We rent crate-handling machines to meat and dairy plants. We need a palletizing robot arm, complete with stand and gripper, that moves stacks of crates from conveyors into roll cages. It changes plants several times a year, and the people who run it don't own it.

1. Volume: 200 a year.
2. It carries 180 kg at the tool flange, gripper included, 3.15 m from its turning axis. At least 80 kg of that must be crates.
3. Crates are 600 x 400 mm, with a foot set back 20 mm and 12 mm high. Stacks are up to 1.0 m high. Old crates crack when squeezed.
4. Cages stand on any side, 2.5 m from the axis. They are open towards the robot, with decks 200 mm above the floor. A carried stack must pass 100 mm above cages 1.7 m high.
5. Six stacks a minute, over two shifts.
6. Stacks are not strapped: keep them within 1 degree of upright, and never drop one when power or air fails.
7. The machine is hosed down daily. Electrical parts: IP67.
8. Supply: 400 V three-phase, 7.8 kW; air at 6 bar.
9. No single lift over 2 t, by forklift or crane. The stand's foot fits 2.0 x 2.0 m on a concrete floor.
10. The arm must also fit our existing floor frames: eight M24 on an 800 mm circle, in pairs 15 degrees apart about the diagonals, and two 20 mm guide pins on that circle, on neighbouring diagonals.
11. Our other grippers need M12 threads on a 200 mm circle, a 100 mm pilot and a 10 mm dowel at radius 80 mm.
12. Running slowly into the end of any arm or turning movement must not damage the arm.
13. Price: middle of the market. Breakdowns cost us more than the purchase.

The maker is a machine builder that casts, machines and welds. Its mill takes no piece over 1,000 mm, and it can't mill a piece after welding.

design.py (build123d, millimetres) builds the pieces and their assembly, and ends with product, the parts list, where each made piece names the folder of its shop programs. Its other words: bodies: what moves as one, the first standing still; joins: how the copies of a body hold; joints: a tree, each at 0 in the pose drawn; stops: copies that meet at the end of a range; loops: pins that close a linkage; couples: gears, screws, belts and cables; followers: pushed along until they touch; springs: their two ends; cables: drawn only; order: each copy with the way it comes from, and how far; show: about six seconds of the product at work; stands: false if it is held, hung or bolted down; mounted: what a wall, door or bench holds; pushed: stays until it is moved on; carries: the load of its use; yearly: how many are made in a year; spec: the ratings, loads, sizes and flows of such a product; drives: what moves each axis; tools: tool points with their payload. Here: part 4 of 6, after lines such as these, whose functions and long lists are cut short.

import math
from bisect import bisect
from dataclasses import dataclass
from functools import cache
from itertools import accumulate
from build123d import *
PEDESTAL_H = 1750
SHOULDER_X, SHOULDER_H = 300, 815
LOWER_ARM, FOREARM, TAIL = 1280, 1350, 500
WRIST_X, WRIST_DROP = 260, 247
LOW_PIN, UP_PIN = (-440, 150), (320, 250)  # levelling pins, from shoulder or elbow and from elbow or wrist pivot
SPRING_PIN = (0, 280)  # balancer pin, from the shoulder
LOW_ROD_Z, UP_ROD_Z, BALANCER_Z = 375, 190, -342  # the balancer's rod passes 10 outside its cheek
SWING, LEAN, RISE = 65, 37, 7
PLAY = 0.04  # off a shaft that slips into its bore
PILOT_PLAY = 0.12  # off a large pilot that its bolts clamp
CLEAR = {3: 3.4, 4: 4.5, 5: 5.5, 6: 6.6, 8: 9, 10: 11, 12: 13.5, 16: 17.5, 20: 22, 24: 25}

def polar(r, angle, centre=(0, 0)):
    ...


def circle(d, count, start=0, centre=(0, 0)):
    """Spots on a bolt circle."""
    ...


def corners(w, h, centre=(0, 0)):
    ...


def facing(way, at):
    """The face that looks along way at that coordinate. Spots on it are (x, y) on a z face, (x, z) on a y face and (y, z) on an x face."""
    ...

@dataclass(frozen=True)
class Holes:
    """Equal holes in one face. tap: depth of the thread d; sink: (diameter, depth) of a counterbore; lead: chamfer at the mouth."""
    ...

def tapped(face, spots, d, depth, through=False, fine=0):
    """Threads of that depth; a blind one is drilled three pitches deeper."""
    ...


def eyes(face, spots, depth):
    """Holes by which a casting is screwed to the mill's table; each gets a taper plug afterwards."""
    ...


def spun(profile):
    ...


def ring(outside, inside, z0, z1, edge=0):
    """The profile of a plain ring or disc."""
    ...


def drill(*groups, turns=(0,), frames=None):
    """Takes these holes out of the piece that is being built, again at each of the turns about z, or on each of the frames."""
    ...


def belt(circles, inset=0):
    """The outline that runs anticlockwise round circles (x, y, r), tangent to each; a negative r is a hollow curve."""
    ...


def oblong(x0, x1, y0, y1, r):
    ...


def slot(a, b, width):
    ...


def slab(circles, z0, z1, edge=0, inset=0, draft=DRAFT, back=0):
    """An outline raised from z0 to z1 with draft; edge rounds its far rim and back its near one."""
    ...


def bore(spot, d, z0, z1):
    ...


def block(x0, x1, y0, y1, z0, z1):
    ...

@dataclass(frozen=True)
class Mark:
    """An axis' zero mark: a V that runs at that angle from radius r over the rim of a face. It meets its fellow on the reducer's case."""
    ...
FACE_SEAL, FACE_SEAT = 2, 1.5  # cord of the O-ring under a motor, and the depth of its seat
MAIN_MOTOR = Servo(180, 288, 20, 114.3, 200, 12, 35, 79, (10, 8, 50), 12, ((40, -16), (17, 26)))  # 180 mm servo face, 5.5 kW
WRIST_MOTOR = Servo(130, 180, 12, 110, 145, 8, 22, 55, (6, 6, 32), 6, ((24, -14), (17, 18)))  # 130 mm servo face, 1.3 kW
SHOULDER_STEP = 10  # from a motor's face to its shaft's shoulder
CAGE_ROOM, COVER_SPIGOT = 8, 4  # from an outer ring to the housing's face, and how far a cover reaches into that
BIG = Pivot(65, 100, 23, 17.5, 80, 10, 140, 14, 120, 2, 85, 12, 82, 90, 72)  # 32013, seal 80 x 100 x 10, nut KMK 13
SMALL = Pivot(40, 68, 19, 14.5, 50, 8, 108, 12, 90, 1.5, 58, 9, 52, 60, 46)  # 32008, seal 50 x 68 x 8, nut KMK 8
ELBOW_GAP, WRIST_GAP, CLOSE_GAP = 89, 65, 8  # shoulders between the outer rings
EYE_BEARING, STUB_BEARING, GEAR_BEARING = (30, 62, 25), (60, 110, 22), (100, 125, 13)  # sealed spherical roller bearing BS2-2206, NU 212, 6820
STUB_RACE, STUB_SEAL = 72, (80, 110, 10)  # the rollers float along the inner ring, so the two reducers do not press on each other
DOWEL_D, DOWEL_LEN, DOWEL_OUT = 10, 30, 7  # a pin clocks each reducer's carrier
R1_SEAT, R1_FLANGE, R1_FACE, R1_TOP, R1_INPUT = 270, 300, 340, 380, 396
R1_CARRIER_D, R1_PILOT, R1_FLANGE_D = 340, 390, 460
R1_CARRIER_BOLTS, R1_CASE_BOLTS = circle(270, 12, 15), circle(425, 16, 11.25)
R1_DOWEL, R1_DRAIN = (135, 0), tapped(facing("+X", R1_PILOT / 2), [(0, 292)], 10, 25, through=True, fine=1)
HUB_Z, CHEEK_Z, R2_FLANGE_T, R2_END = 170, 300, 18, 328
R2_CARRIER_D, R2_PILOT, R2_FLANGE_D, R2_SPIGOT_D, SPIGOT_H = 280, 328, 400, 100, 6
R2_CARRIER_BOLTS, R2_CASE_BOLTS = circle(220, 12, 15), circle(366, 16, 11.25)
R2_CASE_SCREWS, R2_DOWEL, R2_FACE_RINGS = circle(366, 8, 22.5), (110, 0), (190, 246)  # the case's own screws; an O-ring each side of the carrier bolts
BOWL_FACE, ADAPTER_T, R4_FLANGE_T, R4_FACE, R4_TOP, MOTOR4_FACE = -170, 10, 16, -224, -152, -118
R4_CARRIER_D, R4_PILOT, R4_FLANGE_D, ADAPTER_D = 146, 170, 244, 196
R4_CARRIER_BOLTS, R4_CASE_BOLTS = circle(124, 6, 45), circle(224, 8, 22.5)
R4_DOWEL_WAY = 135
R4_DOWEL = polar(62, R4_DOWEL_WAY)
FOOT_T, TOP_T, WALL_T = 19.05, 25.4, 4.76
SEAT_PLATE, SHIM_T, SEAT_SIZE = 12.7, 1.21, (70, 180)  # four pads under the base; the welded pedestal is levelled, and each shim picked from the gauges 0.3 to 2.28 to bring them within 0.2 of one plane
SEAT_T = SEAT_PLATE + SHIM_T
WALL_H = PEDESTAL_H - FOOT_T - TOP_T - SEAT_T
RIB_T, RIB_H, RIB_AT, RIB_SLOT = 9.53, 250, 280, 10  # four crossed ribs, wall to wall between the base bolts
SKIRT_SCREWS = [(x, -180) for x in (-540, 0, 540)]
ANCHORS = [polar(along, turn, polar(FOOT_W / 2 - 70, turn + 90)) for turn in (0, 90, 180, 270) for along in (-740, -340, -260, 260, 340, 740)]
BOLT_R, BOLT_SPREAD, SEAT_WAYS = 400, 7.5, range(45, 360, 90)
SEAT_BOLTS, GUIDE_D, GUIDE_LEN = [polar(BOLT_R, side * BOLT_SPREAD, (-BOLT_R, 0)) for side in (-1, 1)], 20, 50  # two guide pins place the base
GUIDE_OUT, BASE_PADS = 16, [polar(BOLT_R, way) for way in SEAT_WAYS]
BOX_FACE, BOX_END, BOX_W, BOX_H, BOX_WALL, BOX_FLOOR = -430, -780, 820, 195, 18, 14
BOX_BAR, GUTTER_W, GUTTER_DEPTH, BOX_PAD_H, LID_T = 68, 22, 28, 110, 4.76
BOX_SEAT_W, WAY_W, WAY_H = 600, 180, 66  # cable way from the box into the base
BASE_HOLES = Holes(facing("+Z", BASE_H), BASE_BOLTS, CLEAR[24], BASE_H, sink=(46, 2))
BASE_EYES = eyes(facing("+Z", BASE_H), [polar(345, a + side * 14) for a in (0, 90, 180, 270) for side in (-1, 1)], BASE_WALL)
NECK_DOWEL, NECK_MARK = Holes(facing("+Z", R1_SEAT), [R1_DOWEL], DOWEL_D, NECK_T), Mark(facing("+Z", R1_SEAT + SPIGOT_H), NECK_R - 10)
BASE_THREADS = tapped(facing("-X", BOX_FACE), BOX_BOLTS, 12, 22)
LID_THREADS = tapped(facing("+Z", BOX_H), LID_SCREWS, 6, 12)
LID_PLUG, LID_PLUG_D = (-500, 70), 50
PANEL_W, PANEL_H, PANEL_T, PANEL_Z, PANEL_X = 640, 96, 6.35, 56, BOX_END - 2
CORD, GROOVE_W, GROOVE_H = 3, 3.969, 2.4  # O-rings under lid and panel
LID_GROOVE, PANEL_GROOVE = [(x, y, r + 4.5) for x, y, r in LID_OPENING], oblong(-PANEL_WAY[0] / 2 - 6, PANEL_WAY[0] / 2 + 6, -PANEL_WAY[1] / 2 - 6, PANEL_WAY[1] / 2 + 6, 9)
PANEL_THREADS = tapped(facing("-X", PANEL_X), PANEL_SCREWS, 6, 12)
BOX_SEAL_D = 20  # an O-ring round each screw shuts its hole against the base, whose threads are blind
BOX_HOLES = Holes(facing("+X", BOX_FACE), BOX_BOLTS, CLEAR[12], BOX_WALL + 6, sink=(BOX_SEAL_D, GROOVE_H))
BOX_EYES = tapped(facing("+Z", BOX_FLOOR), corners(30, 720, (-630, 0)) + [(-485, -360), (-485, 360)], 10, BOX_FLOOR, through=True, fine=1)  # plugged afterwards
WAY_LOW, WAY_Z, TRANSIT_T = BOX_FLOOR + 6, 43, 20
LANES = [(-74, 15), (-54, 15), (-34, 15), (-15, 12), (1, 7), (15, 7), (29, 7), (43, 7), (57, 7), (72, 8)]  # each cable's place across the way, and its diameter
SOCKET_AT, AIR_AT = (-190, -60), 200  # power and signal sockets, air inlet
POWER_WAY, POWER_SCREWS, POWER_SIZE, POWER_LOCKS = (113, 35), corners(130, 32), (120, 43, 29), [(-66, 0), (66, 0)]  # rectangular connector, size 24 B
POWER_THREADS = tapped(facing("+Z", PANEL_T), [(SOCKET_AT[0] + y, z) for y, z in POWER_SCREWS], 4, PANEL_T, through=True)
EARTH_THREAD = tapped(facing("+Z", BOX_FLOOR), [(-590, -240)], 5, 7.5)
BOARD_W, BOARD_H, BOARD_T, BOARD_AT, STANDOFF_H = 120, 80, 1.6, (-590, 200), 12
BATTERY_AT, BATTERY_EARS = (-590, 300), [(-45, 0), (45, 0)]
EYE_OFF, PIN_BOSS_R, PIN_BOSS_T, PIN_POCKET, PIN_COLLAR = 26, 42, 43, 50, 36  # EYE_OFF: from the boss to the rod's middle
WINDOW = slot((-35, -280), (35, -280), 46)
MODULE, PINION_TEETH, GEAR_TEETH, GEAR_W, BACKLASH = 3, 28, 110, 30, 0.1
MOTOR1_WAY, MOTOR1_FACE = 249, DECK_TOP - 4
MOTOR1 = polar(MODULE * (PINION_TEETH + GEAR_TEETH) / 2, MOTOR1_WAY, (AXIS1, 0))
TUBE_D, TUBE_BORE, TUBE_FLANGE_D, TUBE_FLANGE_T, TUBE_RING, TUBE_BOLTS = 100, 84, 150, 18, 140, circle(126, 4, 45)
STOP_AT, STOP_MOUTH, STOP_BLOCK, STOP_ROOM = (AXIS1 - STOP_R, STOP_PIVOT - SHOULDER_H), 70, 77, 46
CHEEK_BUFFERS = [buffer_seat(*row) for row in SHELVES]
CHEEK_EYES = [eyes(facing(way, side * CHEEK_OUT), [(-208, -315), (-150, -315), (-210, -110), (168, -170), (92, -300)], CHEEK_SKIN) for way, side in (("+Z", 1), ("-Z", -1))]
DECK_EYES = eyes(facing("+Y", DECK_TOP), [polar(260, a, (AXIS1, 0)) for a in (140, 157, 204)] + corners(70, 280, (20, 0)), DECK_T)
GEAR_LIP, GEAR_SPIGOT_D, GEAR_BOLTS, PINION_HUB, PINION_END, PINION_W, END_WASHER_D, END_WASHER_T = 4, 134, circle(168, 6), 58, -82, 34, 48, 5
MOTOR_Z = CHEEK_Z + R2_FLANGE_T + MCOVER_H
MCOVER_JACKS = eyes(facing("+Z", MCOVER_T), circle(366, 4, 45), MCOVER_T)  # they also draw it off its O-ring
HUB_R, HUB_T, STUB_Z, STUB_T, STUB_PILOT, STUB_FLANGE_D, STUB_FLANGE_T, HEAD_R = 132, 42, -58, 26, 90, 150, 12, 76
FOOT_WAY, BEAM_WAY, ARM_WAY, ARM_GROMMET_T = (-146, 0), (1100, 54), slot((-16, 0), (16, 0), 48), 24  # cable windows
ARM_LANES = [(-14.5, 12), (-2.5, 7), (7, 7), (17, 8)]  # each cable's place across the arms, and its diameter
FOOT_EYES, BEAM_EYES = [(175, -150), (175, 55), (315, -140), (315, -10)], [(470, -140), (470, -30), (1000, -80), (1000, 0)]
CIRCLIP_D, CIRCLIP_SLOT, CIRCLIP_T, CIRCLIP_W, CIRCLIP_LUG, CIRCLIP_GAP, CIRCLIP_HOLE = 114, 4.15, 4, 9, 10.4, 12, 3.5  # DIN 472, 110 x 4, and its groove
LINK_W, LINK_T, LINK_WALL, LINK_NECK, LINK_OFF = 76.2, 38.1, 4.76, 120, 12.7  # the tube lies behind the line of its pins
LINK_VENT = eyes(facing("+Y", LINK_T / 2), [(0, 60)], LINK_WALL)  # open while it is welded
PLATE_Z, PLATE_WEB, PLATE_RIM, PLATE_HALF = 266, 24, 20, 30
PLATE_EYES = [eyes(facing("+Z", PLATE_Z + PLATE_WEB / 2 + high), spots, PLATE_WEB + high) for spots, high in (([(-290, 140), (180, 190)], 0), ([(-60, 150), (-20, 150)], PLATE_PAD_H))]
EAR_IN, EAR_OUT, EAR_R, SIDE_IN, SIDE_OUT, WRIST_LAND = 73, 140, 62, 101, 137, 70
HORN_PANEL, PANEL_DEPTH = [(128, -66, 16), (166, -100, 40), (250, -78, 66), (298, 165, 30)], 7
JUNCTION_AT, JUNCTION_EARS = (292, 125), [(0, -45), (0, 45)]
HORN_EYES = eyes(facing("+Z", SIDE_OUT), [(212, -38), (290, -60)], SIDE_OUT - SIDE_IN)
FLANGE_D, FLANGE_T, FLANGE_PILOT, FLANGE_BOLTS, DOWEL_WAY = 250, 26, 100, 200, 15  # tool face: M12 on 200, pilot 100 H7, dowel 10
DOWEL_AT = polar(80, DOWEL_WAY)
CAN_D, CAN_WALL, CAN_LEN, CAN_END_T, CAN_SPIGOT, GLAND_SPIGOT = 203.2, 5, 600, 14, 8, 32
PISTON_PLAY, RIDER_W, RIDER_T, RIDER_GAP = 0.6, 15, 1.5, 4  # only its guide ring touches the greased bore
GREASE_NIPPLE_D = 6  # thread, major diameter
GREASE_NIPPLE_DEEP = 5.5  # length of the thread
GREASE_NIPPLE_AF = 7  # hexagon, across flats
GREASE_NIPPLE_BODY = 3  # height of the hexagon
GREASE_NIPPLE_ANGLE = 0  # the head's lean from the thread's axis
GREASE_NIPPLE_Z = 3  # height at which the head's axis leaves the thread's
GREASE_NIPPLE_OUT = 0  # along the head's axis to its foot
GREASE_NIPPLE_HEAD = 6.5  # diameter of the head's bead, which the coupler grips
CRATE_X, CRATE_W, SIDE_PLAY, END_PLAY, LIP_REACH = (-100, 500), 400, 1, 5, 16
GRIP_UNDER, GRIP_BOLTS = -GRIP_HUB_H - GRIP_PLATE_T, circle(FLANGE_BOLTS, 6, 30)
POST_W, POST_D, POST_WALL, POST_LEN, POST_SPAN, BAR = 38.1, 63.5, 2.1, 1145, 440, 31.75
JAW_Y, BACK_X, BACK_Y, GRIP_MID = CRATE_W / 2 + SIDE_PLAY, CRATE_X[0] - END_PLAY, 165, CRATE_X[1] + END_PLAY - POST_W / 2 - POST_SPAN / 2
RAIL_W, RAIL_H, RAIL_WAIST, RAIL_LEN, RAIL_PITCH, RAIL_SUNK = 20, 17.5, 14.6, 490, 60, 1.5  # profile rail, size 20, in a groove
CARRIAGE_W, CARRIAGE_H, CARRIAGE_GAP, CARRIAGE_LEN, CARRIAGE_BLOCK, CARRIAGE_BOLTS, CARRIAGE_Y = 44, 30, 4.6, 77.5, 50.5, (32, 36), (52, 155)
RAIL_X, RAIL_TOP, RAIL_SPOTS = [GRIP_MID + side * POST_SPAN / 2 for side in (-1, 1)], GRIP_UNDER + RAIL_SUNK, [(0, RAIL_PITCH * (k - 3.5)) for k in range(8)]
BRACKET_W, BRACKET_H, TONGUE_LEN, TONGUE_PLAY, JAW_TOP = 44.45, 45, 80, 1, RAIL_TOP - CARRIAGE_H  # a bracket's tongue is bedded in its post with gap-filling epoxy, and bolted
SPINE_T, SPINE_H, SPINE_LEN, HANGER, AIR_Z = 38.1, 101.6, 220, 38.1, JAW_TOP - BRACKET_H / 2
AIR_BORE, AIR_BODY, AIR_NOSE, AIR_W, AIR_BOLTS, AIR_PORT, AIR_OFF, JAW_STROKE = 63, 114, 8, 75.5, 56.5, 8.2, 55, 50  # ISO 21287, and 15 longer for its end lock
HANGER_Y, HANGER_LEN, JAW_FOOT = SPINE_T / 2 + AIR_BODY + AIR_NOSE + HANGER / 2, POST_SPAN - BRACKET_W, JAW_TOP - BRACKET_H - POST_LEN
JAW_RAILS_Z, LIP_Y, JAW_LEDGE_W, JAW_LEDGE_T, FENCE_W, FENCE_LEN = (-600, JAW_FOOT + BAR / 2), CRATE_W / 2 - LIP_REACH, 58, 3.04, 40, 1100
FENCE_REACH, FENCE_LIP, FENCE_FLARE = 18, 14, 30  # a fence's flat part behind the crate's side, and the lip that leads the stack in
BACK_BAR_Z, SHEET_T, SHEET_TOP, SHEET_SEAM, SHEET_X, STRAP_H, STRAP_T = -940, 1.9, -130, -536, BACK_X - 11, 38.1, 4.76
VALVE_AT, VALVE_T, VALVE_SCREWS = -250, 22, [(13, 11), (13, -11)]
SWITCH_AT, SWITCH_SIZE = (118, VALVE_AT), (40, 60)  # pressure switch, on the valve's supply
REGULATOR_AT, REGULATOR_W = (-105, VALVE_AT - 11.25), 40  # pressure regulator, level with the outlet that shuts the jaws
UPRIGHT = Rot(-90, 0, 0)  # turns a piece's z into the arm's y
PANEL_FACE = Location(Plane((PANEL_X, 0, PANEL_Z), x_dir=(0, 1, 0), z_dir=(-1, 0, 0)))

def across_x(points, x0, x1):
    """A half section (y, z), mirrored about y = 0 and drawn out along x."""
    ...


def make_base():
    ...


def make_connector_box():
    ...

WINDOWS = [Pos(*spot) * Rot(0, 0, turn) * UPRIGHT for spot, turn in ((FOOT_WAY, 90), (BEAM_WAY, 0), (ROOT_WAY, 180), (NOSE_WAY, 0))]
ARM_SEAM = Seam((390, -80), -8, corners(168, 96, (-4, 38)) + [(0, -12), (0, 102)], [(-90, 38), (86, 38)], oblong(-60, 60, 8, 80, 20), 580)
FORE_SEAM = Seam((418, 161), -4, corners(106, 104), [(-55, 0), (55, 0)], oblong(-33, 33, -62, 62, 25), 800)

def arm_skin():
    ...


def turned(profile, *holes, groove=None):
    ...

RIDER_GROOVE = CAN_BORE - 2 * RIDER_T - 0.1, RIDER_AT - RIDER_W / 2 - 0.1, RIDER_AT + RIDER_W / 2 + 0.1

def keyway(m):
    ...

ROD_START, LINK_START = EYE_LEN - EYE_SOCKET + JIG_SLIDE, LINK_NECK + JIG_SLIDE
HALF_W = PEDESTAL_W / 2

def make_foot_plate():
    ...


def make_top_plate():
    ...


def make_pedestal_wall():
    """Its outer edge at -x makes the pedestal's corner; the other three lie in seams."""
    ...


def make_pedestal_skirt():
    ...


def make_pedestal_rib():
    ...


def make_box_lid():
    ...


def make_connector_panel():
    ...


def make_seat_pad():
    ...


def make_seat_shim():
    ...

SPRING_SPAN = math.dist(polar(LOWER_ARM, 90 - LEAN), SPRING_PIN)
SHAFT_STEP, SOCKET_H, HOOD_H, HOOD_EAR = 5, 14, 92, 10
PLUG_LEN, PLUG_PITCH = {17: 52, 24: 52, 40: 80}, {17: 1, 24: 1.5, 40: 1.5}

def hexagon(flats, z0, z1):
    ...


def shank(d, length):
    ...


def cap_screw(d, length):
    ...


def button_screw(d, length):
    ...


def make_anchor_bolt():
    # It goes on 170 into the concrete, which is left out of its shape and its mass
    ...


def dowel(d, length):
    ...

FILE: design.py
def make_grease_nipple_nipple():
    lean = math.radians(GREASE_NIPPLE_ANGLE)
    along = (math.sin(lean), 0, math.cos(lean))
    with BuildPart() as nipple:
        Cylinder(GREASE_NIPPLE_D / 2, GREASE_NIPPLE_DEEP, align=(Align.CENTER, Align.CENTER, Align.MAX))
        chamfer(nipple.edges().group_by(Axis.Z)[0], 0.6)
        with BuildSketch():
            RegularPolygon(GREASE_NIPPLE_AF / 2, 6, major_radius=False, rotation=30)  # a flat faces +x
        extrude(amount=GREASE_NIPPLE_BODY)
        with BuildSketch(Plane(origin=(0, 0, GREASE_NIPPLE_Z), x_dir=(along[2], 0, -along[0]), z_dir=(0, -1, 0))):  # half the head
            f = GREASE_NIPPLE_OUT
            Polygon((0, 0), (3, 0), (3, f), (2.45, f + 1.4), (2.45, f + 2.8), (GREASE_NIPPLE_HEAD / 2, f + 3.8), (GREASE_NIPPLE_HEAD / 2, f + 4.9), (1.6, f + 7.5), (0, f + 7.5), align=None)
        revolve(axis=Axis((0, 0, GREASE_NIPPLE_Z), along))
        with Locations(Plane(origin=(0, 0, GREASE_NIPPLE_Z), x_dir=(along[2], 0, -along[0]), z_dir=along).offset(GREASE_NIPPLE_OUT + 7.5)):
            Cylinder(1, 1, mode=Mode.SUBTRACT)
            with Locations((0, 0, -0.9)):
                Sphere(0.9)  # the ball that closes it
        with Locations((0, 0, -GREASE_NIPPLE_DEEP)):
            Cylinder(1.25, GREASE_NIPPLE_DEEP + GREASE_NIPPLE_Z, align=(Align.CENTER, Align.CENTER, Align.MIN), mode=Mode.SUBTRACT)
    return nipple.part


def make_breather():
    with BuildPart() as breather:
        add([spun([*shank(12, 10), (15, 0), (15, 8, 1), (0, 8)]), hexagon(17, 0, 4)])
        add(bore((0, 0), 6, -10, 5), mode=Mode.SUBTRACT)
    return breather.part


def make_guide_ring():
    """A strip, laid round the piston in its groove."""
    with BuildPart() as rider:
        add(spun(ring(RIDER_GROOVE[0] + 2 * RIDER_T, RIDER_GROOVE[0], -RIDER_W / 2, RIDER_W / 2)))
        add(block(0, CAN_D, -RIDER_GAP / 2, RIDER_GAP / 2, -RIDER_W, RIDER_W), mode=Mode.SUBTRACT)
    return rider.part


def make_lift_plug():
    with BuildPart() as plug:
        add(spun([*shank(20, 14), (36, 0), (36, 4, 1.5), (0, 4)]))
        add(hexagon(10, -4, 4), mode=Mode.SUBTRACT)
    return plug.part


@cache
def taper_plug(d):
    with BuildPart() as plug:
        add(spun([*shank(d, 8), (0, 0)]))
        add(hexagon(d / 2, -4, 0), mode=Mode.SUBTRACT)
    return plug.part


def lock_nut(d, flats, metal, high):
    with BuildPart() as nut:
        add([hexagon(flats, 0, metal), bore((0, 0), 0.94 * flats, metal, high)])
        Hole(d / 2)
    return nut.part


def ring_nut(p):
    with BuildPart() as nut:
        add(spun([(p.bore, 0), (p.nut_d - 8, 0), (p.nut_d, 2), (p.nut_d, p.nut_t), (p.bore, p.nut_t)]))
        with PolarLocations(p.nut_d / 2, 4):
            Box(5, 6, 3 * p.nut_t, mode=Mode.SUBTRACT)
    return nut.part


def race(p, z):
    """The diameter of a taper bearing's outer raceway."""
    return p.outside - 4.6 - 0.49 * (p.cup - z)


def taper_cup(p):
    return spun([(race(p, 0), 0), (p.outside, 0, 0.8), (p.outside, p.cup), (race(p, p.cup), p.cup)])


def taper_cone(p):
    """The inner ring with its rollers and cage."""
    rib = p.bore + 7
    return spun([(p.bore, 0), (rib, 0), (rib, 2), (race(p, 2) - 0.08, 2), (race(p, p.cup - 1) - 0.08, p.cup - 1), (p.outside - 12, p.width - 3), (p.land + 4, p.width - 3), (p.land + 4, p.width), (p.bore, p.width, 0.8)])


def ball_rings(d, outside, width):
    """The inner ring with its balls, and the outer ring, on z = 0."""
    room, middle = (outside - d) / 2, (outside + d) / 4
    ball = min(0.29 * room, 0.45 * width)
    with BuildPart() as inner:
        add(spun(ring(d + 0.55 * room, d, 0, width, 0.3)))
        with Locations((0, 0, width / 2)):
            Torus(middle, ball)
    with BuildPart() as outer:
        add(spun(ring(outside, outside - 0.55 * room, 0, width, 0.3)))
        with Locations((0, 0, width / 2)):
            Torus(middle, ball + 0.03, mode=Mode.SUBTRACT)
    return inner.part, outer.part


def spherical_rings(d, outside, width):
    """The inner ring with both rows of barrel rollers, and the outer ring, whose raceway is a sphere; about z = 0."""
    race_r, rollers = outside / 2 - 3.5, width - 6
    with BuildPart() as inner:
        Sphere(race_r - 0.03)
        Cylinder(outside / 2, rollers, mode=Mode.INTERSECT)
        add(spun(ring(PIN_COLLAR + 1, d, -width / 2, width / 2, 0.3)))
        Hole(d / 2)
    with BuildPart() as outer:
        add(spun(ring(outside, outside - 11, -width / 2, width / 2, 0.3)))
        Sphere(race_r, mode=Mode.SUBTRACT)
    return inner.part, outer.part


def roller_rings(d, outside, width):
    """The plain inner ring, and the ribbed outer ring with its rollers and cage."""
    return spun(ring(STUB_RACE, d, 0, width, 0.5)), spun([(outside - 15, 0), (outside, 0, 1), (outside, width, 1), (outside - 15, width), (outside - 15, width - 4), (STUB_RACE + 0.05, width - 4), (STUB_RACE + 0.05, 4), (outside - 15, 4)])


def circlip():
    """Sprung into its groove; it thins toward its lugs."""
    r = CIRCLIP_D / 2
    with BuildPart() as clip:
        with BuildSketch():
            Circle(r + CIRCLIP_W)
            with Locations((0, -CIRCLIP_W / 5)):
                Circle(r - 0.8 * CIRCLIP_W, mode=Mode.SUBTRACT)
            with Locations((0, -r)):
                RectangleRounded(CIRCLIP_GAP + 5 * CIRCLIP_HOLE, 2 * CIRCLIP_LUG, 2)
            Circle(r, mode=Mode.INTERSECT)
            Rectangle(CIRCLIP_GAP, CIRCLIP_D, align=(Align.CENTER, Align.MAX), mode=Mode.SUBTRACT)
            with Locations((0, CIRCLIP_LUG - CIRCLIP_HOLE - r)), GridLocations(CIRCLIP_GAP + 2 * CIRCLIP_HOLE, 0, 2, 1):
                Circle(CIRCLIP_HOLE / 2, mode=Mode.SUBTRACT)
        extrude(amount=CIRCLIP_T)
    return clip.part


def lip_seal(d, outside, w):
    """Air side on z = 0."""
    return spun([(d + 0.44 * w, 0), (outside, 0, 0.5), (outside, w, 0.5), (outside - 4, w), (outside - 4, 0.28 * w), (d + 0.6 * w, 0.28 * w), (d + 0.7 * w, 0.95 * w), (d + 0.46 * w, 0.95 * w), (d, 0.72 * w), (d + 0.41 * w, 0.28 * w)])


def o_ring(pilot):
    with BuildPart() as seal:
        Torus(pilot / 2 - 0.9, 1.5)
    return seal.part


def flat_ring(d, cord=FACE_SEAL, seat=FACE_SEAT):
    """An O-ring of that mean diameter in a seat under z = 0."""
    with BuildPart() as seal:
        with Locations((0, 0, -seat / 2)):
            Torus(d / 2, cord / 2)
    return seal.part


def face_ring(m):
    """Round a motor's pilot, under its flange."""
    return flat_ring((m.pilot + m.seal_seat[0]) / 2)


def cord_ring(circles):
    """An O-ring laid in a groove of that outline, whose top is z = 0."""
    path = (Pos(0, 0, -GROOVE_H / 2) * belt(circles)).outer_wire()
    with BuildPart() as seal:
        with BuildSketch(Plane(path @ 0, z_dir=path % 0)):
            Circle(CORD / 2)
        sweep(path=path)
    return seal.part


def o_groove(pilot, z):
    return spun(ring(pilot + 2, pilot - 4.8, z - 2, z + 2))


def motor_holes(m):
    return Holes(facing("+Z", m.flange), circle(m.bolts, 4, 45), CLEAR[m.screw], m.flange)


def motor_rooms(m):
    """Where stator, brake and encoder begin and end, and their diameter."""
    return [(m.flange + 10, 0.62 * m.length, m.square - 30), (0.62 * m.length + 16, 0.82 * m.length, m.square - 50), (0.82 * m.length + 6, m.length - 8, m.square - 70)]


def motor_sockets(m):
    return [Location(Plane((x, -m.square / 2 - SOCKET_H, 0.88 * m.length), z_dir=(0, -1, 0))) for _, x in m.sockets]


def motor_frame(m):
    """On its mounting face, shaft toward -z."""
    with BuildPart() as frame:
        with BuildSketch():
            RectangleRounded(m.square, m.square, 0.1 * m.square)
        extrude(amount=m.flange)
        with BuildSketch(Plane.XY.offset(m.flange)) as section:
            Rectangle(m.square, m.square)
            chamfer(section.vertices(), 0.22 * m.square)
            with Locations(*circle(m.bolts + 6, 4, 45)):
                Circle(1.35 * m.screw, mode=Mode.SUBTRACT)
        extrude(amount=0.8 * m.length - m.flange)
        with BuildSketch(Plane.XY.offset(0.8 * m.length)) as cap:
            Rectangle(m.square, m.square)
            chamfer(cap.vertices(), 0.3 * m.square)
        extrude(amount=0.2 * m.length)
        fillet(frame.edges().group_by(Axis.Z)[-1], 7)
        add([bore((0, 0), m.pilot - PILOT_PLAY, 0, -3.5), bore((0, 0), m.square / 4, m.length, m.length + 3)])
        add([place * bore((0, 0), d, 0, -SOCKET_H - 6) for place, (d, _) in zip(motor_sockets(m), m.sockets)])
        cap_screws = circle(0.8 * m.square, 4, 45)
        add([bore(spot, 12, m.length - 5, m.length) for spot in cap_screws], mode=Mode.SUBTRACT)
        add([Pos(*spot, m.length - 6) * cap_screw(6, 2) for spot in cap_screws])
        add([bore((0, 0), d, z0, z1) for z0, z1, d in motor_rooms(m)], mode=Mode.SUBTRACT)
        add(bore((0, 0), m.shaft + SHAFT_STEP + 0.06, -5, m.length - 12), mode=Mode.SUBTRACT)
        add([bore((0, 0), 2 * m.shaft + 10, z, z + 12) for z in motor_bearings(m)], mode=Mode.SUBTRACT)
        drill(motor_holes(m))
    return frame.part


def motor_bearings(m):
    return motor_rooms(m)[0][0] - 12, motor_rooms(m)[0][1]


def motor_bearing(m):
    return spun(ring(2 * m.shaft + 10, m.shaft + SHAFT_STEP + 0.04, 0, 12, 0.5))


def motor_stator(m):
    """Laminations between the end turns of the winding."""
    z0, z1, d = motor_rooms(m)[0]
    air = 0.6 * d
    return spun([(air + 8, z0 + 2), (d - 12, z0 + 2, 4), (d - 12, z0 + 18), (d, z0 + 18), (d, z1 - 18), (d - 12, z1 - 18), (d - 12, z1 - 2, 4), (air + 8, z1 - 2), (air + 8, z1 - 18), (air, z1 - 18), (air, z0 + 18), (air + 8, z0 + 18)])


def key_shape(m):
    width, high, length = m.key
    return Pos(m.shaft / 2 - 0.6 * high, 0, -SHOULDER_STEP - 10) * Rot(0, 90, 0) * slab(slot((width / 2, 0), (length - width / 2, 0), width), 0, high, draft=0)


def shaft_thread(m):
    return tapped(facing("-Z", -m.reach), [(0, 0)], m.end_screw, 2.7 * m.end_screw)


def motor_rotor(m):
    z0, z1, d = motor_rooms(m)[0]
    journal, magnets = m.shaft + SHAFT_STEP, 0.6 * d - 1.6
    with BuildPart() as rotor:
        add(spun([(0, -m.reach), (m.shaft - 0.01, -m.reach, 1), (m.shaft - 0.01, -SHOULDER_STEP), (journal, -SHOULDER_STEP), (journal, z0 + 0.05), (journal + 8, z0 + 0.05), (journal + 8, z0 + 18), (magnets, z0 + 18), (magnets, z1 - 18),
                  (journal + 8, z1 - 18), (journal + 8, z1 - 0.05), (journal, z1 - 0.05), (journal, m.length - 14), (0, m.length - 14)]))
        add(key_shape(m), mode=Mode.SUBTRACT)
        drill(shaft_thread(m))
    return rotor.part


def motor_key(m):
    with BuildPart() as key:
        add(key_shape(m))
    return key.part


def motor_brake(m):
    z0, z1, d = motor_rooms(m)[1]
    return spun(ring(d, m.shaft + SHAFT_STEP + 0.4, z0, z1, 1))


def motor_encoder(m):
    z0, z1, d = motor_rooms(m)[2]
    return spun(ring(d - 14, m.shaft + SHAFT_STEP + 0.4, z0, z1 - 2, 1))


def input_gear(m, hub, web):
    with BuildPart() as gear:
        add(spun([(CLEAR[m.end_screw], -m.reach - web), (hub - 10, -m.reach - web, 1), (hub - 10, -m.reach - 8), (hub, -m.reach - 8, 1), (hub, -SHOULDER_STEP - 1, 1), (m.shaft, -SHOULDER_STEP - 1, 0.5), (m.shaft, -m.reach), (CLEAR[m.end_screw], -m.reach)]))
        add(keyway(m) & block(-50, 50, -50, 50, -m.reach, 0), mode=Mode.SUBTRACT)
    return gear.part


ARM_INPUT, WRIST_INPUT = (MAIN_MOTOR, 54, 35), (WRIST_MOTOR, 36, 17)
R1_CARRIER_THREADS = tapped(facing("-Z", R1_SEAT), R1_CARRIER_BOLTS, 16, 32)
R1_DOWEL_HOLE, R2_DOWEL_HOLE, R4_DOWEL_HOLE = [Holes(facing("-Z", z), [spot], DOWEL_D, DOWEL_LEN - DOWEL_OUT) for z, spot in ((R1_SEAT, R1_DOWEL), (HUB_Z, R2_DOWEL), (R4_FACE, R4_DOWEL))]
R1_MARK, R2_MARK, R4_MARK = Mark(facing("-Z", R1_SEAT + 14), NECK_MARK.r), Mark(facing("-Z", HUB_Z + 12), R2_CARRIER_D / 2, length=24), Mark(facing("-Z", BOWL_FACE - ADAPTER_T - R4_FLANGE_T), R4_FLANGE_D / 2 - 12)
R1_CASE_HOLES = Holes(facing("-Z", R1_FLANGE), R1_CASE_BOLTS, CLEAR[12], R1_FACE - R1_FLANGE)
R1_INPUT_THREADS = tapped(facing("+Z", R1_INPUT), GEAR_BOLTS, 8, 15, through=True)
R2_CARRIER_HOLES = Holes(facing("+Z", R2_END - 3), R2_CARRIER_BOLTS, CLEAR[16], R2_END - 3 - HUB_Z, sink=(26, 55))
R2_CASE_HOLES, R2_SCREW_HOLES = [Holes(facing("+Z", CHEEK_Z + R2_FLANGE_T), spots, CLEAR[12], R2_FLANGE_T) for spots in (R2_CASE_BOLTS, R2_CASE_SCREWS)]
R4_CARRIER_THREADS = tapped(facing("-Z", R4_FACE), R4_CARRIER_BOLTS, 10, 21)
R4_CASE_HOLES = Holes(facing("-Z", BOWL_FACE - ADAPTER_T - R4_FLANGE_T), R4_CASE_BOLTS, CLEAR[8], R4_FLANGE_T)
O_RING_AT = {1: R1_FACE + 20, 2: CHEEK_Z + R2_FLANGE_T + 5, 4: BOWL_FACE + 4}


def main_bearing(d, z0, z1, play=0):
    """The ridge by which a carrier runs in its case: the two angular bearings and the cycloid discs between them."""
    return [(d + play, z0 - play), (d + 14 + play, z0 + 7 - play), (d + 14 + play, z1 - 7 + play), (d + play, z1 + play)]


def make_waist_reducer_carrier():
    d = R1_CARRIER_D - PILOT_PLAY
    return turned([(120, R1_SEAT), (d, R1_SEAT, 1), *main_bearing(d, R1_FLANGE, R1_TOP - 16), (d, R1_TOP - 2), (140, R1_TOP - 2), (140, 350), (150, 350), (150, 330), (140, 330), (140, 310), (108, 310), (108, R1_SEAT + 12), (120, R1_SEAT + 12)], R1_CARRIER_THREADS, R1_DOWEL_HOLE)


def make_waist_reducer_case():
    d, pilot = R1_CARRIER_D - PILOT_PLAY, R1_PILOT - PILOT_PLAY
    with BuildPart() as case:
        add(spun([(d + 0.08, R1_SEAT + 14), (R1_PILOT, R1_SEAT + 14, 2), (R1_PILOT, R1_FLANGE), (R1_FLANGE_D, R1_FLANGE, 2), (R1_FLANGE_D, R1_FACE, 1), (pilot, R1_FACE), (pilot, R1_TOP, 1.5), (d + 0.08, R1_TOP), *main_bearing(d, R1_FLANGE, R1_TOP - 16, 0.08)[::-1]]))
        add([o_groove(R1_PILOT, O_RING_AT[1]), R1_MARK.notch()], mode=Mode.SUBTRACT)
        drill(R1_CASE_HOLES, R1_DRAIN)
    return case.part


def make_waist_reducer_input():
    return turned([(110, 311), (139.9, 311), (139.9, 330.05), (149.9, 330.05), (149.9, 349.95), (139.9, 349.95), (139.9, R1_INPUT - 15), (192, R1_INPUT - 15), (192, R1_INPUT), (GEAR_SPIGOT_D, R1_INPUT), (GEAR_SPIGOT_D, R1_INPUT - 5), (110, R1_INPUT - 5)], R1_INPUT_THREADS)


def make_arm_reducer_carrier():
    with BuildPart() as carrier:
        add(spun([(0, HUB_Z - SPIGOT_H), (R2_SPIGOT_D - PLAY, HUB_Z - SPIGOT_H, 1), (R2_SPIGOT_D - PLAY, HUB_Z), (R2_CARRIER_D, HUB_Z, 1), *main_bearing(R2_CARRIER_D, HUB_Z + 30, R2_END - 20), (R2_CARRIER_D, R2_END - 3),
                  (ARM_INPUT[1] + 1, R2_END - 3), (ARM_INPUT[1] + 1, HUB_Z + 55), (0, HUB_Z + 55)]))
        add([spun(ring(d + GROOVE_W, d - GROOVE_W, HUB_Z, HUB_Z + GROOVE_H)) for d in R2_FACE_RINGS], mode=Mode.SUBTRACT)
        drill(R2_CARRIER_HOLES, R2_DOWEL_HOLE)
    return carrier.part


def make_arm_reducer_case():
    d, pilot, top = R2_CARRIER_D, R2_PILOT - PILOT_PLAY, CHEEK_Z + R2_FLANGE_T
    with BuildPart() as case:
        add(spun([(d + 0.08, HUB_Z + 12), (pilot - 4, HUB_Z + 12, 2), (pilot - 4, CHEEK_Z - 42), (pilot, CHEEK_Z - 38), (pilot, CHEEK_Z), (R2_FLANGE_D, CHEEK_Z, 1), (R2_FLANGE_D, top, 1), (pilot, top), (pilot, R2_END, 1), (d + 0.08, R2_END), *main_bearing(d, HUB_Z + 30, R2_END - 20, 0.08)[::-1]]))
        add([o_groove(R2_PILOT, O_RING_AT[2]), R2_MARK.notch()], mode=Mode.SUBTRACT)
        drill(R2_CASE_HOLES, R2_SCREW_HOLES)
    return case.part


def make_wrist_reducer_carrier():
    d = R4_CARRIER_D - PLAY
    return turned([(10, R4_FACE), (d, R4_FACE, 0.5), *main_bearing(d, R4_FACE + 18, R4_TOP - 24), (d, R4_TOP - 2), (WRIST_INPUT[1] + 1, R4_TOP - 2), (WRIST_INPUT[1] + 1, R4_FACE + 20), (10, R4_FACE + 20)], R4_CARRIER_THREADS, R4_DOWEL_HOLE)

def make_wrist_reducer_case():
    d, pilot, top = R4_CARRIER_D - PLAY, R4_PILOT - PILOT_PLAY, BOWL_FACE - ADAPTER_T
    with BuildPart() as case:
        add(spun([(d + 0.08, R4_FACE + 8), (190, R4_FACE + 8, 2), (190, top - R4_FLANGE_T), (R4_FLANGE_D, top - R4_FLANGE_T, 1), (R4_FLANGE_D, top, 0.5), (pilot, top), (pilot, R4_TOP, 1), (d + 0.08, R4_TOP), *main_bearing(d, R4_FACE + 18, R4_TOP - 24, 0.08)[::-1]]))
        add([o_groove(R4_PILOT, O_RING_AT[4]), R4_MARK.notch()], mode=Mode.SUBTRACT)
        drill(R4_CASE_HOLES)
    return case.part


def plug(d):
    """Screws 10 deep onto a socket that ends at z = 0."""
    return spun([(0, 0), (d, 0), (d, -10), (d + 7, -10, 1), (d + 7, 12, 1), (d + 3, 12), (d + 3, PLUG_LEN[d] - 16), (d - 4, PLUG_LEN[d]), (0, PLUG_LEN[d])])


def panel_socket(d):
    """Its flange bears on z = 0."""
    return spun([(0, -16), (d, -16, 0.6), (d, 0), (d + 10, 0), (d + 10, 4, 1), (d, 4), (d, 4 + SOCKET_H), (0, 4 + SOCKET_H)])


LOCK_THREADS = tapped(facing("+Z", POWER_SIZE[2]), POWER_LOCKS, 6, 18)


def make_power_socket():
    """Its flange bears on z = 0."""
    long, wide, high = POWER_SIZE
    with BuildPart() as socket:
        add([slab(oblong(-73, 73, -wide / 2, wide / 2, 3), 0, 4, draft=0), slab(oblong(-long / 2, long / 2, -wide / 2, wide / 2, 4), 0, high, draft=0), slab(slot(*POWER_LOCKS, 14), 0, high, draft=0), block(-52, 52, -16, 16, -16, 0)])
        drill(Holes(facing("+Z", 4), POWER_SCREWS, CLEAR[4], 4), LOCK_THREADS)
    return socket.part


def make_power_plug():
    """A hood with a gland on top; two screws lock it to the socket, which ends at z = 0."""
    long, wide, _ = POWER_SIZE
    with BuildPart() as hood:
        add([slab(oblong(-long / 2, long / 2, -wide / 2, wide / 2, 4), 0, HOOD_H - 20, edge=3, draft=0), slab(slot(*POWER_LOCKS, 14), 0, HOOD_EAR, draft=0), hexagon(41, HOOD_H - 20, HOOD_H)])
        drill(Holes(facing("+Z", HOOD_EAR), POWER_LOCKS, CLEAR[6], HOOD_EAR))
    return hood.part


def make_air_inlet():
    with BuildPart() as inlet:
        add(spun(ring(16, 8, -16, 30, 0.6)))
        add(hexagon(22, 0, 8))
        Hole(4)
    return inlet.part


def make_brake_button():
    return spun([(0, -26), (14, -26), (14, -15), (16, -15), (16, 0), (22, 0), (22, 12, 0.8), (18, 12), (18, 2), (12, 2), (12, 2.3), (0, 2.3)])


def make_earth_terminal():
    """Wire toward +x."""
    with BuildPart() as terminal:
        add([bore((0, 0), 9.5, 0, 1), block(0, 9, -2.4, 2.4, 0, 1), Pos(0, 0, 3.4) * Rot(0, 90, 0) * bore((0, 0), 6.7, 8.3, 21.8)])
        Hole(2.65)
    return terminal.part


def make_cable_transit():
    """It is squeezed 1 a side into the box's cable way."""
    with BuildPart() as transit:
        add(block(0, TRANSIT_T, -WAY_W / 2 - 1, WAY_W / 2 + 1, WAY_LOW - 1, WAY_H + 1))
        drill(*[Holes(facing("+X", TRANSIT_T), [(y, WAY_Z)], d, TRANSIT_T) for y, d in LANES])
    return transit.part


def make_lid_plug():
    return spun([(0, -4), (LID_PLUG_D + 3, -4, 1), (LID_PLUG_D + 3, 0), (LID_PLUG_D, 0), (LID_PLUG_D, LID_T), (72, LID_T), (66, LID_T + 5), (0, LID_T + 6)])


def make_tube_grommet():
    return spun([(TUBE_BORE - 10, -20, 1), (TUBE_BORE, -20, 1), (TUBE_BORE, 0), (TUBE_D + 4, 0), (TUBE_D + 4, 8, 3), (TUBE_BORE - 10, 8, 4)])


def make_window_grommet():
    with BuildPart() as grommet:
        add(slab(WINDOW, 0, -12, draft=0))
        add(slab(WINDOW, 0, 4, edge=2, inset=-5, draft=0))
        drill(*[Holes(facing("+Z", 4), [(x, WINDOW[0][1])], d, 16) for (_, x), d in zip(MAIN_MOTOR.sockets, (LANES[0][1], LANES[5][1]))])
    return grommet.part


def make_arm_grommet():
    """It grips the harness, and is squeezed 1 a side into its window."""
    with BuildPart() as grommet:
        add(slab(ARM_WAY, -ARM_GROMMET_T / 2, ARM_GROMMET_T / 2, edge=2, back=2, inset=-1, draft=0))
        drill(*[Holes(facing("+Z", ARM_GROMMET_T / 2), [(0, -z)], d, ARM_GROMMET_T) for z, d in ARM_LANES])
    return grommet.part


def eared_box(size, ears, hole, ear_t):
    with BuildPart() as box:
        add(slab(oblong(-size[0] / 2, size[0] / 2, -size[1] / 2, size[1] / 2, 5), 0, size[2], edge=2, draft=0))
        add(slab(slot(*ears, hole + 8), 0, ear_t, draft=0))
        with Locations(*ears):
            Hole(hole / 2)
    return box.part


AIR_PISTON, AIR_PISTON_T, AIR_ROD, LOCK_D, LOCK_OUT = 34, 12, 16, 26, 12
AIR_THREADS, ROD_THREAD = tapped(facing("-Z", 0), corners(AIR_BOLTS, AIR_BOLTS), 8, 16), tapped(facing("+Z", AIR_BODY + AIR_NOSE), [(0, 0)], 10, 16)
CARRIAGE_THREADS = tapped(facing("-Z", -CARRIAGE_H), corners(*CARRIAGE_BOLTS), 5, 6, through=True)
RAIL_HOLES = Holes(facing("-Z", -RAIL_H), RAIL_SPOTS, 6, RAIL_H, sink=(9.5, 8.5))


def make_cylinder_body():
    """On its rear face, rod toward +z. In the rear cap a sprung bolt drops behind the piston when the rod is home; only air at the opening port lifts it."""
    cap = AIR_PISTON - 2
    with BuildPart() as barrel:
        for z0, z1, w in ((0, cap, AIR_W), (cap, AIR_BODY - 17, AIR_W - 2), (AIR_BODY - 17, AIR_BODY, AIR_W)):
            add(slab(oblong(-w / 2, w / 2, -w / 2, w / 2, 7.5), z0, z1, draft=0))
        add(Pos(0, 0, cap / 2) * UPRIGHT * bore((0, 0), LOCK_D, 0, AIR_W / 2 + LOCK_OUT))
        add([bore((0, 0), AIR_BORE, AIR_PISTON, AIR_PISTON + AIR_PISTON_T + JAW_STROKE), bore((0, 0), AIR_ROD + 0.1, AIR_PISTON, AIR_BODY)], mode=Mode.SUBTRACT)
        drill(AIR_THREADS)
    return barrel.part


def make_cylinder_rod():
    tip = AIR_BODY + AIR_NOSE
    return turned([(0, AIR_PISTON), (AIR_BORE - 0.1, AIR_PISTON), (AIR_BORE - 0.1, AIR_PISTON + AIR_PISTON_T), (AIR_ROD, AIR_PISTON + AIR_PISTON_T), (AIR_ROD, tip, 0.5), (0, tip)], ROD_THREAD)


def rail_bar(length, play=0):
    """The profile rail's section, grown by the play, under z = 0 and along y."""
    wide, waist = RAIL_W / 2 + play, RAIL_WAIST / 2 + play
    half = [(wide, play), (wide, -0.45 * RAIL_H), (waist, -0.58 * RAIL_H), (waist, -0.68 * RAIL_H), (wide, -0.8 * RAIL_H), (wide, -RAIL_H - play)]
    return Rot(0, 0, 90) * across_x(half, -length / 2, length / 2)


def make_profile_rail():
    with BuildPart() as rail:
        add(rail_bar(RAIL_LEN))
        drill(RAIL_HOLES)
    return rail.part


def make_carriage():
    with BuildPart() as carriage:
        add([block(inset - CARRIAGE_W / 2, CARRIAGE_W / 2 - inset, -long / 2, long / 2, 2 * inset - CARRIAGE_H, -CARRIAGE_GAP) for long, inset in ((CARRIAGE_BLOCK, 0), (CARRIAGE_LEN, 0.6))])
        add(rail_bar(CARRIAGE_LEN, 0.04), mode=Mode.SUBTRACT)
        drill(CARRIAGE_THREADS)
    return carriage.part


def make_valve():
    """Spool along y, outlets toward -x, supply and both coils' plugs toward +x."""
    with BuildPart() as valve:
        add([block(-17.5, 17.5, -47.5, 47.5, 0, VALVE_T), block(-14.5, 14.5, -84.5, 84.5, 0, VALVE_T)])
        add([block(14.5, 42.5, y - 12, y + 12, 0, VALVE_T) for y in (-64, 64)])
        with Locations(*VALVE_SCREWS):
            Hole(2.15)
    return valve.part


def make_pressure_switch():
    """Air port toward -x, plug toward -y."""
    wide, high = SWITCH_SIZE
    with BuildPart() as switch:
        add(slab(oblong(-wide / 2, wide / 2, -high / 2, high / 2, 3), 0, VALVE_T, draft=0))
        with Locations(*VALVE_SCREWS):
            Hole(2.15)
    return switch.part


def make_pressure_regulator():
    """Inlet toward +x, outlet toward +y, knob on top."""
    half = REGULATOR_W / 2
    with BuildPart() as regulator:
        add([slab(oblong(-half, half, -half, half, 3), 0, VALVE_T, draft=0), bore((-6, 0), 24, VALVE_T - 1, VALVE_T + 20)])
        with Locations(*VALVE_SCREWS):
            Hole(2.15)
    return regulator.part


# ---------------------------------------------------------------- where everything stands
FLIP, ALONG_X = Rot(0, 180, 0), Rot(0, 90, 0)
FLOOR = Rot(0, 0, SWING)
BASE = Pos(0, 0, PEDESTAL_H) * FLOOR
COLUMN = Pos(0, 0, PEDESTAL_H)
WAIST = Pos(SHOULDER_X, 0, PEDESTAL_H + SHOULDER_H) * Rot(90, 0, 0)
ELBOW_AT = polar(LOWER_ARM, 90 - LEAN)
ARM, CRANK = WAIST * Rot(0, 0, 90 - LEAN), WAIST * Rot(0, 0, RISE)
PLATE = WAIST * Pos(*ELBOW_AT)
FORE = PLATE * Rot(0, 0, RISE)
WRIST = PLATE * Pos(*polar(FOREARM, RISE))
AXIS4 = WRIST * Pos(WRIST_X, 0) * UPRIGHT
SPINDLE = AXIS4 * FLOOR
GRIPPER = SPINDLE * Pos(0, 0, -WRIST_DROP)
TURN_BACK = Rot(0, 0, 180)
LINK_ENDS = [CRANK * Pos(-TAIL, 0) * Rot(0, 0, 90 - LEAN - RISE), FORE * Pos(-TAIL, 0) * Rot(0, 0, 270 - LEAN - RISE)]
LINK_SHAFTS = [CRANK * Pos(-TAIL, 0) * FLIP, FORE * Pos(-TAIL, 0) * FLIP]
CAN = PLATE * Pos(0, 0, BALANCER_Z) * Rot(0, 0, math.degrees(math.atan2(SPRING_PIN[1] - ELBOW_AT[1], SPRING_PIN[0] - ELBOW_AT[0])))
OVER = Rot(180, 0, 0)
# Rod eyes, cap side along their z: lower rod, upper rod, balancer
EYES = [WAIST * Pos(*LOW_PIN, LOW_ROD_Z) * Rot(0, 0, 90 - LEAN), PLATE * Pos(*LOW_PIN, LOW_ROD_Z) * Rot(0, 0, 270 - LEAN), PLATE * Pos(*UP_PIN, UP_ROD_Z) * Rot(0, 0, RISE) * OVER, WRIST * Pos(*UP_PIN, UP_ROD_Z) * Rot(0, 0, 180 + RISE),
        CAN * Pos(SPRING_SPAN, 0) * TURN_BACK * OVER, CAN * OVER]
PINS = [eye * Pos(0, 0, -EYE_OFF) for eye in EYES]
# Taper bearing pairs: (middle, spacer), and both ways out of each
BIG_PAIRS, SMALL_PAIRS = [(ARM * Pos(LOWER_ARM, 0), ELBOW_GAP), (PLATE * Pos(0, 0, PLATE_Z), CLOSE_GAP)], [(LINK_ENDS[0], CLOSE_GAP), (LINK_ENDS[1], CLOSE_GAP), (FORE * Pos(FOREARM, 0), WRIST_GAP)]
BIG_RINGS, SMALL_RINGS = [[middle * way * Pos(0, 0, gap / 2) for middle, gap in pairs for way in (FLIP, Pos())] for pairs in (BIG_PAIRS, SMALL_PAIRS)]
BIG_COVERS, SMALL_COVERS = [[place * Pos(0, 0, p.cup + CAGE_ROOM) for place in rings] for rings, p in ((BIG_RINGS, BIG), (SMALL_RINGS, SMALL))]
GROMMETS = [link * place for link, place in zip((ARM, ARM, FORE, FORE), WINDOWS)]
SEAMS = [ARM * ARM_SEAM.frame, FORE * FORE_SEAM.frame]
SIDES, CARRIERS = [WAIST, WAIST * FLIP], [ARM, CRANK * FLIP]
MESH = 360 - MOTOR1_WAY
MOTORS = [WAIST * Pos(MOTOR1[0], MOTOR1_FACE, MOTOR1[1]) * UPRIGHT * Rot(0, 0, -90), *[side * Pos(0, 0, MOTOR_Z) for side in SIDES]]
ROTORS = [MOTORS[0] * Rot(0, 0, 90 + MESH + 180 / PINION_TEETH), *MOTORS[1:]]
GEAR = COLUMN * Rot(0, 0, MESH)
MOTOR4 = AXIS4 * Pos(0, 0, MOTOR4_FACE) * Rot(0, 0, 90)
MCOVERS = [side * Pos(0, 0, CHEEK_Z + R2_FLANGE_T) for side in SIDES]
WALLS = [FLOOR * Rot(0, 0, turn) * Pos(0, WALL_T - HALF_W, FOOT_T) * Rot(90, 0, 0) for turn in (0, 90, 180, 270)]
SKIRTS = [wall * Pos(0, WALL_H + TOP_T, WALL_T) for wall in WALLS]
SEATS = [BASE * Rot(0, 0, way) * Pos(BOLT_R, 0, -SEAT_T) for way in SEAT_WAYS]
STOP = WAIST * Pos(*STOP_AT) * UPRIGHT
BUFFERS = [WAIST * seat for seat in CHEEK_BUFFERS]
LINK = LINK_ENDS[0] * Pos(LINK_START, LINK_OFF) * ALONG_X * Rot(0, 0, 90)
RIBS = [FLOOR * Rot(0, 0, turn) * Pos(0, RIB_AT, FOOT_T + WALL_H - RIB_H / 2) * Rot(90 + 2 * turn, 0, 0) * Pos(0, 0, -RIB_T / 2) for turn in (0, 180, 90, 270)]
PANEL_AT = BASE * PANEL_FACE
EARTH = BASE * Pos(EARTH_THREAD.mouths[0]) * Rot(0, 0, 150)
SOCKETS = [PANEL_AT * Pos(y, 0, PANEL_T) for y in SOCKET_AT]
BOARD, BATTERY = BASE * Pos(*BOARD_AT, BOX_FLOOR + STANDOFF_H), BASE * Pos(*BATTERY_AT, BOX_FLOOR)
JUNCTION = WRIST * Pos(*JUNCTION_AT, SIDE_IN) * FLIP
SPINE = GRIPPER * Pos(GRIP_MID, 0, GRIP_UNDER)
JAWS = [GRIPPER * Pos(GRIP_MID, 0) * way for way in (Pos(), TURN_BACK)]
DIAMOND_SEATS = [BASE * Pos(*R1_DOWEL, R1_SEAT), *[carrier * Pos(*R2_DOWEL, HUB_Z) for carrier in CARRIERS], SPINDLE * Pos(*R4_DOWEL, R4_FACE) * Rot(0, 0, R4_DOWEL_WAY), GRIPPER * Pos(*DOWEL_AT) * Rot(0, 0, DOWEL_WAY) * FLIP]
RAILS = [GRIPPER * Pos(x, 0, RAIL_TOP) for x in RAIL_X]
BRACKETS = [jaw * Pos(side * POST_SPAN / 2, 0, JAW_TOP) for jaw in JAWS for side in (-1, 1)]
BACK_BRACKETS = [GRIPPER * Pos(0, side * BACK_Y, GRIP_UNDER) * Rot(0, 0, 90) for side in (1, -1)]
POSTS = [frame * Pos(0, inner + POST_D / 2, -BRACKET_H - POST_LEN) for frames, inner in ((BACK_BRACKETS, -BACK_X), (BRACKETS, JAW_Y)) for frame in frames]
HANGERS = [jaw * Pos(0, HANGER_Y, AIR_Z) for jaw in JAWS]
CYLINDERS = [jaw * Pos(-AIR_OFF, SPINE_T / 2, AIR_Z) * UPRIGHT for jaw in JAWS]
SHEET_AT = GRIPPER * Location(Plane((SHEET_X, 0, 0), x_dir=(0, -1, 0), z_dir=(-1, 0, 0)))
VALVE, SWITCH, REGULATOR = SHEET_AT * Pos(0, VALVE_AT, SHEET_T), SHEET_AT * Pos(*SWITCH_AT, SHEET_T), SHEET_AT * Pos(*REGULATOR_AT, SHEET_T)
LEDGES = [GRIPPER * Pos(GRIP_MID, side * (LIP_Y + JAW_LEDGE_W / 2), JAW_FOOT - JAW_LEDGE_T) for side in (1, -1)]
FENCES = [GRIPPER * Location(Plane((CRATE_X[1] + END_PLAY, side * (CRATE_W / 2 - FENCE_REACH), JAW_FOOT + FENCE_LEN / 2), x_dir=(0, side, 0), z_dir=(1, 0, 0))) for side in (1, -1)]
# Every hole that only the shop needs gets a plug: frame, holes, and the casting's shape where its face isn't flat
PLUGGED = {
    "base": (BASE, BASE_EYES, None), "right cheek": (WAIST, CHEEK_EYES[0], None), "left cheek": (WAIST, CHEEK_EYES[1], None), "deck": (WAIST, DECK_EYES, None), "cover 1": (MCOVERS[0], MCOVER_JACKS, None), "cover 2": (MCOVERS[1], MCOVER_JACKS, None),
    "arm right": (ARM, eyes(facing("+Z", 0), FOOT_EYES + BEAM_EYES, HUB_Z), arm_skin), "arm left": (ARM, eyes(facing("-Z", 0), FOOT_EYES + BEAM_EYES, HUB_Z), arm_skin),
    "link": (LINK, LINK_VENT, None), "plate": (PLATE, PLATE_EYES[0], None), "plate pad": (PLATE, PLATE_EYES[1], None), "horn": (WRIST * Pos(0, 0, -PANEL_DEPTH), HORN_EYES, None),
}


def plug_seats(frame, holes, shape):
    """Flush with a flat face, and 3 under a slanted one."""
    lifts = [max((p - mouth).dot(holes.out) for p, _ in shape().find_intersection_points(Axis(mouth, holes.out))) - 3 if shape else 0 for mouth in holes.mouths]
    return [frame * seat * Pos(0, 0, round(lift, 1)) for seat, lift in zip(holes.seats(), lifts)]


def on(frames, holes, part, lift=0):
    """A copy of a screw in each of these holes, on each frame."""
    return [frame * seat * part for frame in frames for seat in holes.seats(lift)]


def each(frames, part, shift=Pos()):
    return [frame * shift * part for frame in frames]


def up(z):
    return Pos(0, 0, z)


if __name__ == "__main__":
    eye_inner, eye_outer = spherical_rings(*EYE_BEARING)
    stub_inner, stub_outer = roller_rings(*STUB_BEARING)
    gear_inner, gear_outer = ball_rings(*GEAR_BEARING)
    stub = ARM * up(STUB_Z) * FLIP
    assembly = Compound(children=[
        FLOOR * make_foot_plate(),  # Foot plate-1
        *each(WALLS, make_pedestal_wall()),  # Pedestal wall
        *each(RIBS, make_pedestal_rib()),  # Pedestal rib
        BASE * up(-SEAT_T - TOP_T) * make_top_plate(),  # Top plate-1
        *each(SEATS, make_seat_pad()),  # Seat pad
        *each(SEATS, make_seat_shim(), up(SEAT_PLATE)),  # Seat shim
        *each(SEATS[:2], dowel(GUIDE_D, GUIDE_LEN), up(SEAT_T + GUIDE_OUT - GUIDE_LEN)),  # Guide pin
        *each(SKIRTS, make_pedestal_skirt()),  # Pedestal skirt
        *each([skirt * Pos(*spot, WALL_T) for skirt in SKIRTS for spot in SKIRT_SCREWS], button_screw(5, 10)),  # Skirt screw
        *each([FLOOR * Pos(*spot, FOOT_T) for spot in ANCHORS], make_anchor_bolt()),  # Anchor bolt
        BASE * make_base(),  # Base-1
        *on([BASE], BASE_HOLES, cap_screw(24, 130)),  # Base bolt
        *each([seat for row in PLUGGED.values() for seat in plug_seats(*row)], taper_plug(8)),  # Hole plug
        BASE * make_connector_box(),  # Connector box-1
        *each([BASE * seat for seat in BASE_THREADS.seats(BOX_HOLES.depth)], cap_screw(12, 40)),  # Box screw
        *on([BASE], BOX_HOLES, flat_ring(BOX_SEAL_D - CORD, CORD, GROOVE_H), GROOVE_H),  # Box screw O-ring
        BASE * Pos(BOX_FACE - BOX_HOLES.depth + 2, 0) * make_cable_transit(),  # Cable transit-1
        *on([BASE], BOX_EYES, taper_plug(10)),  # Floor plug
        EARTH * make_earth_terminal(),  # Earth terminal-1
        EARTH * up(1) * spun(ring(9.2, 5.1, 0, 1.2)),  # Earth washer-1
        EARTH * up(2.2) * cap_screw(5, 8),  # Earth screw-1
        BASE * up(BOX_H) * cord_ring(LID_GROOVE),  # Lid O-ring-1
        PANEL_AT * cord_ring(PANEL_GROOVE),  # Panel O-ring-1
        BASE * up(BOX_H) * make_box_lid(),  # Box lid-1
        BASE * Pos(*LID_PLUG, BOX_H) * make_lid_plug(),  # Lid plug-1
        *on([BASE], LID_THREADS, button_screw(6, 12), LID_T),  # Lid screw
        PANEL_AT * make_connector_panel(),  # Connector panel-1
        *on([BASE], PANEL_THREADS, button_screw(6, 16), PANEL_T),  # Panel screw
        SOCKETS[0] * make_power_socket(),  # Power socket-1
        *on([PANEL_AT], POWER_THREADS, cap_screw(4, 10), 4),  # Socket screw
        SOCKETS[1] * panel_socket(24),  # Signal socket-1
        SOCKETS[0] * up(POWER_SIZE[2]) * make_power_plug(),  # Power plug-1
        *on(SOCKETS[:1], LOCK_THREADS, cap_screw(6, 25), HOOD_EAR),  # Hood screw
        SOCKETS[1] * up(4 + SOCKET_H) * plug(24),  # Signal plug-1
        PANEL_AT * Pos(AIR_AT, 0, PANEL_T) * make_air_inlet(),  # Air inlet-1
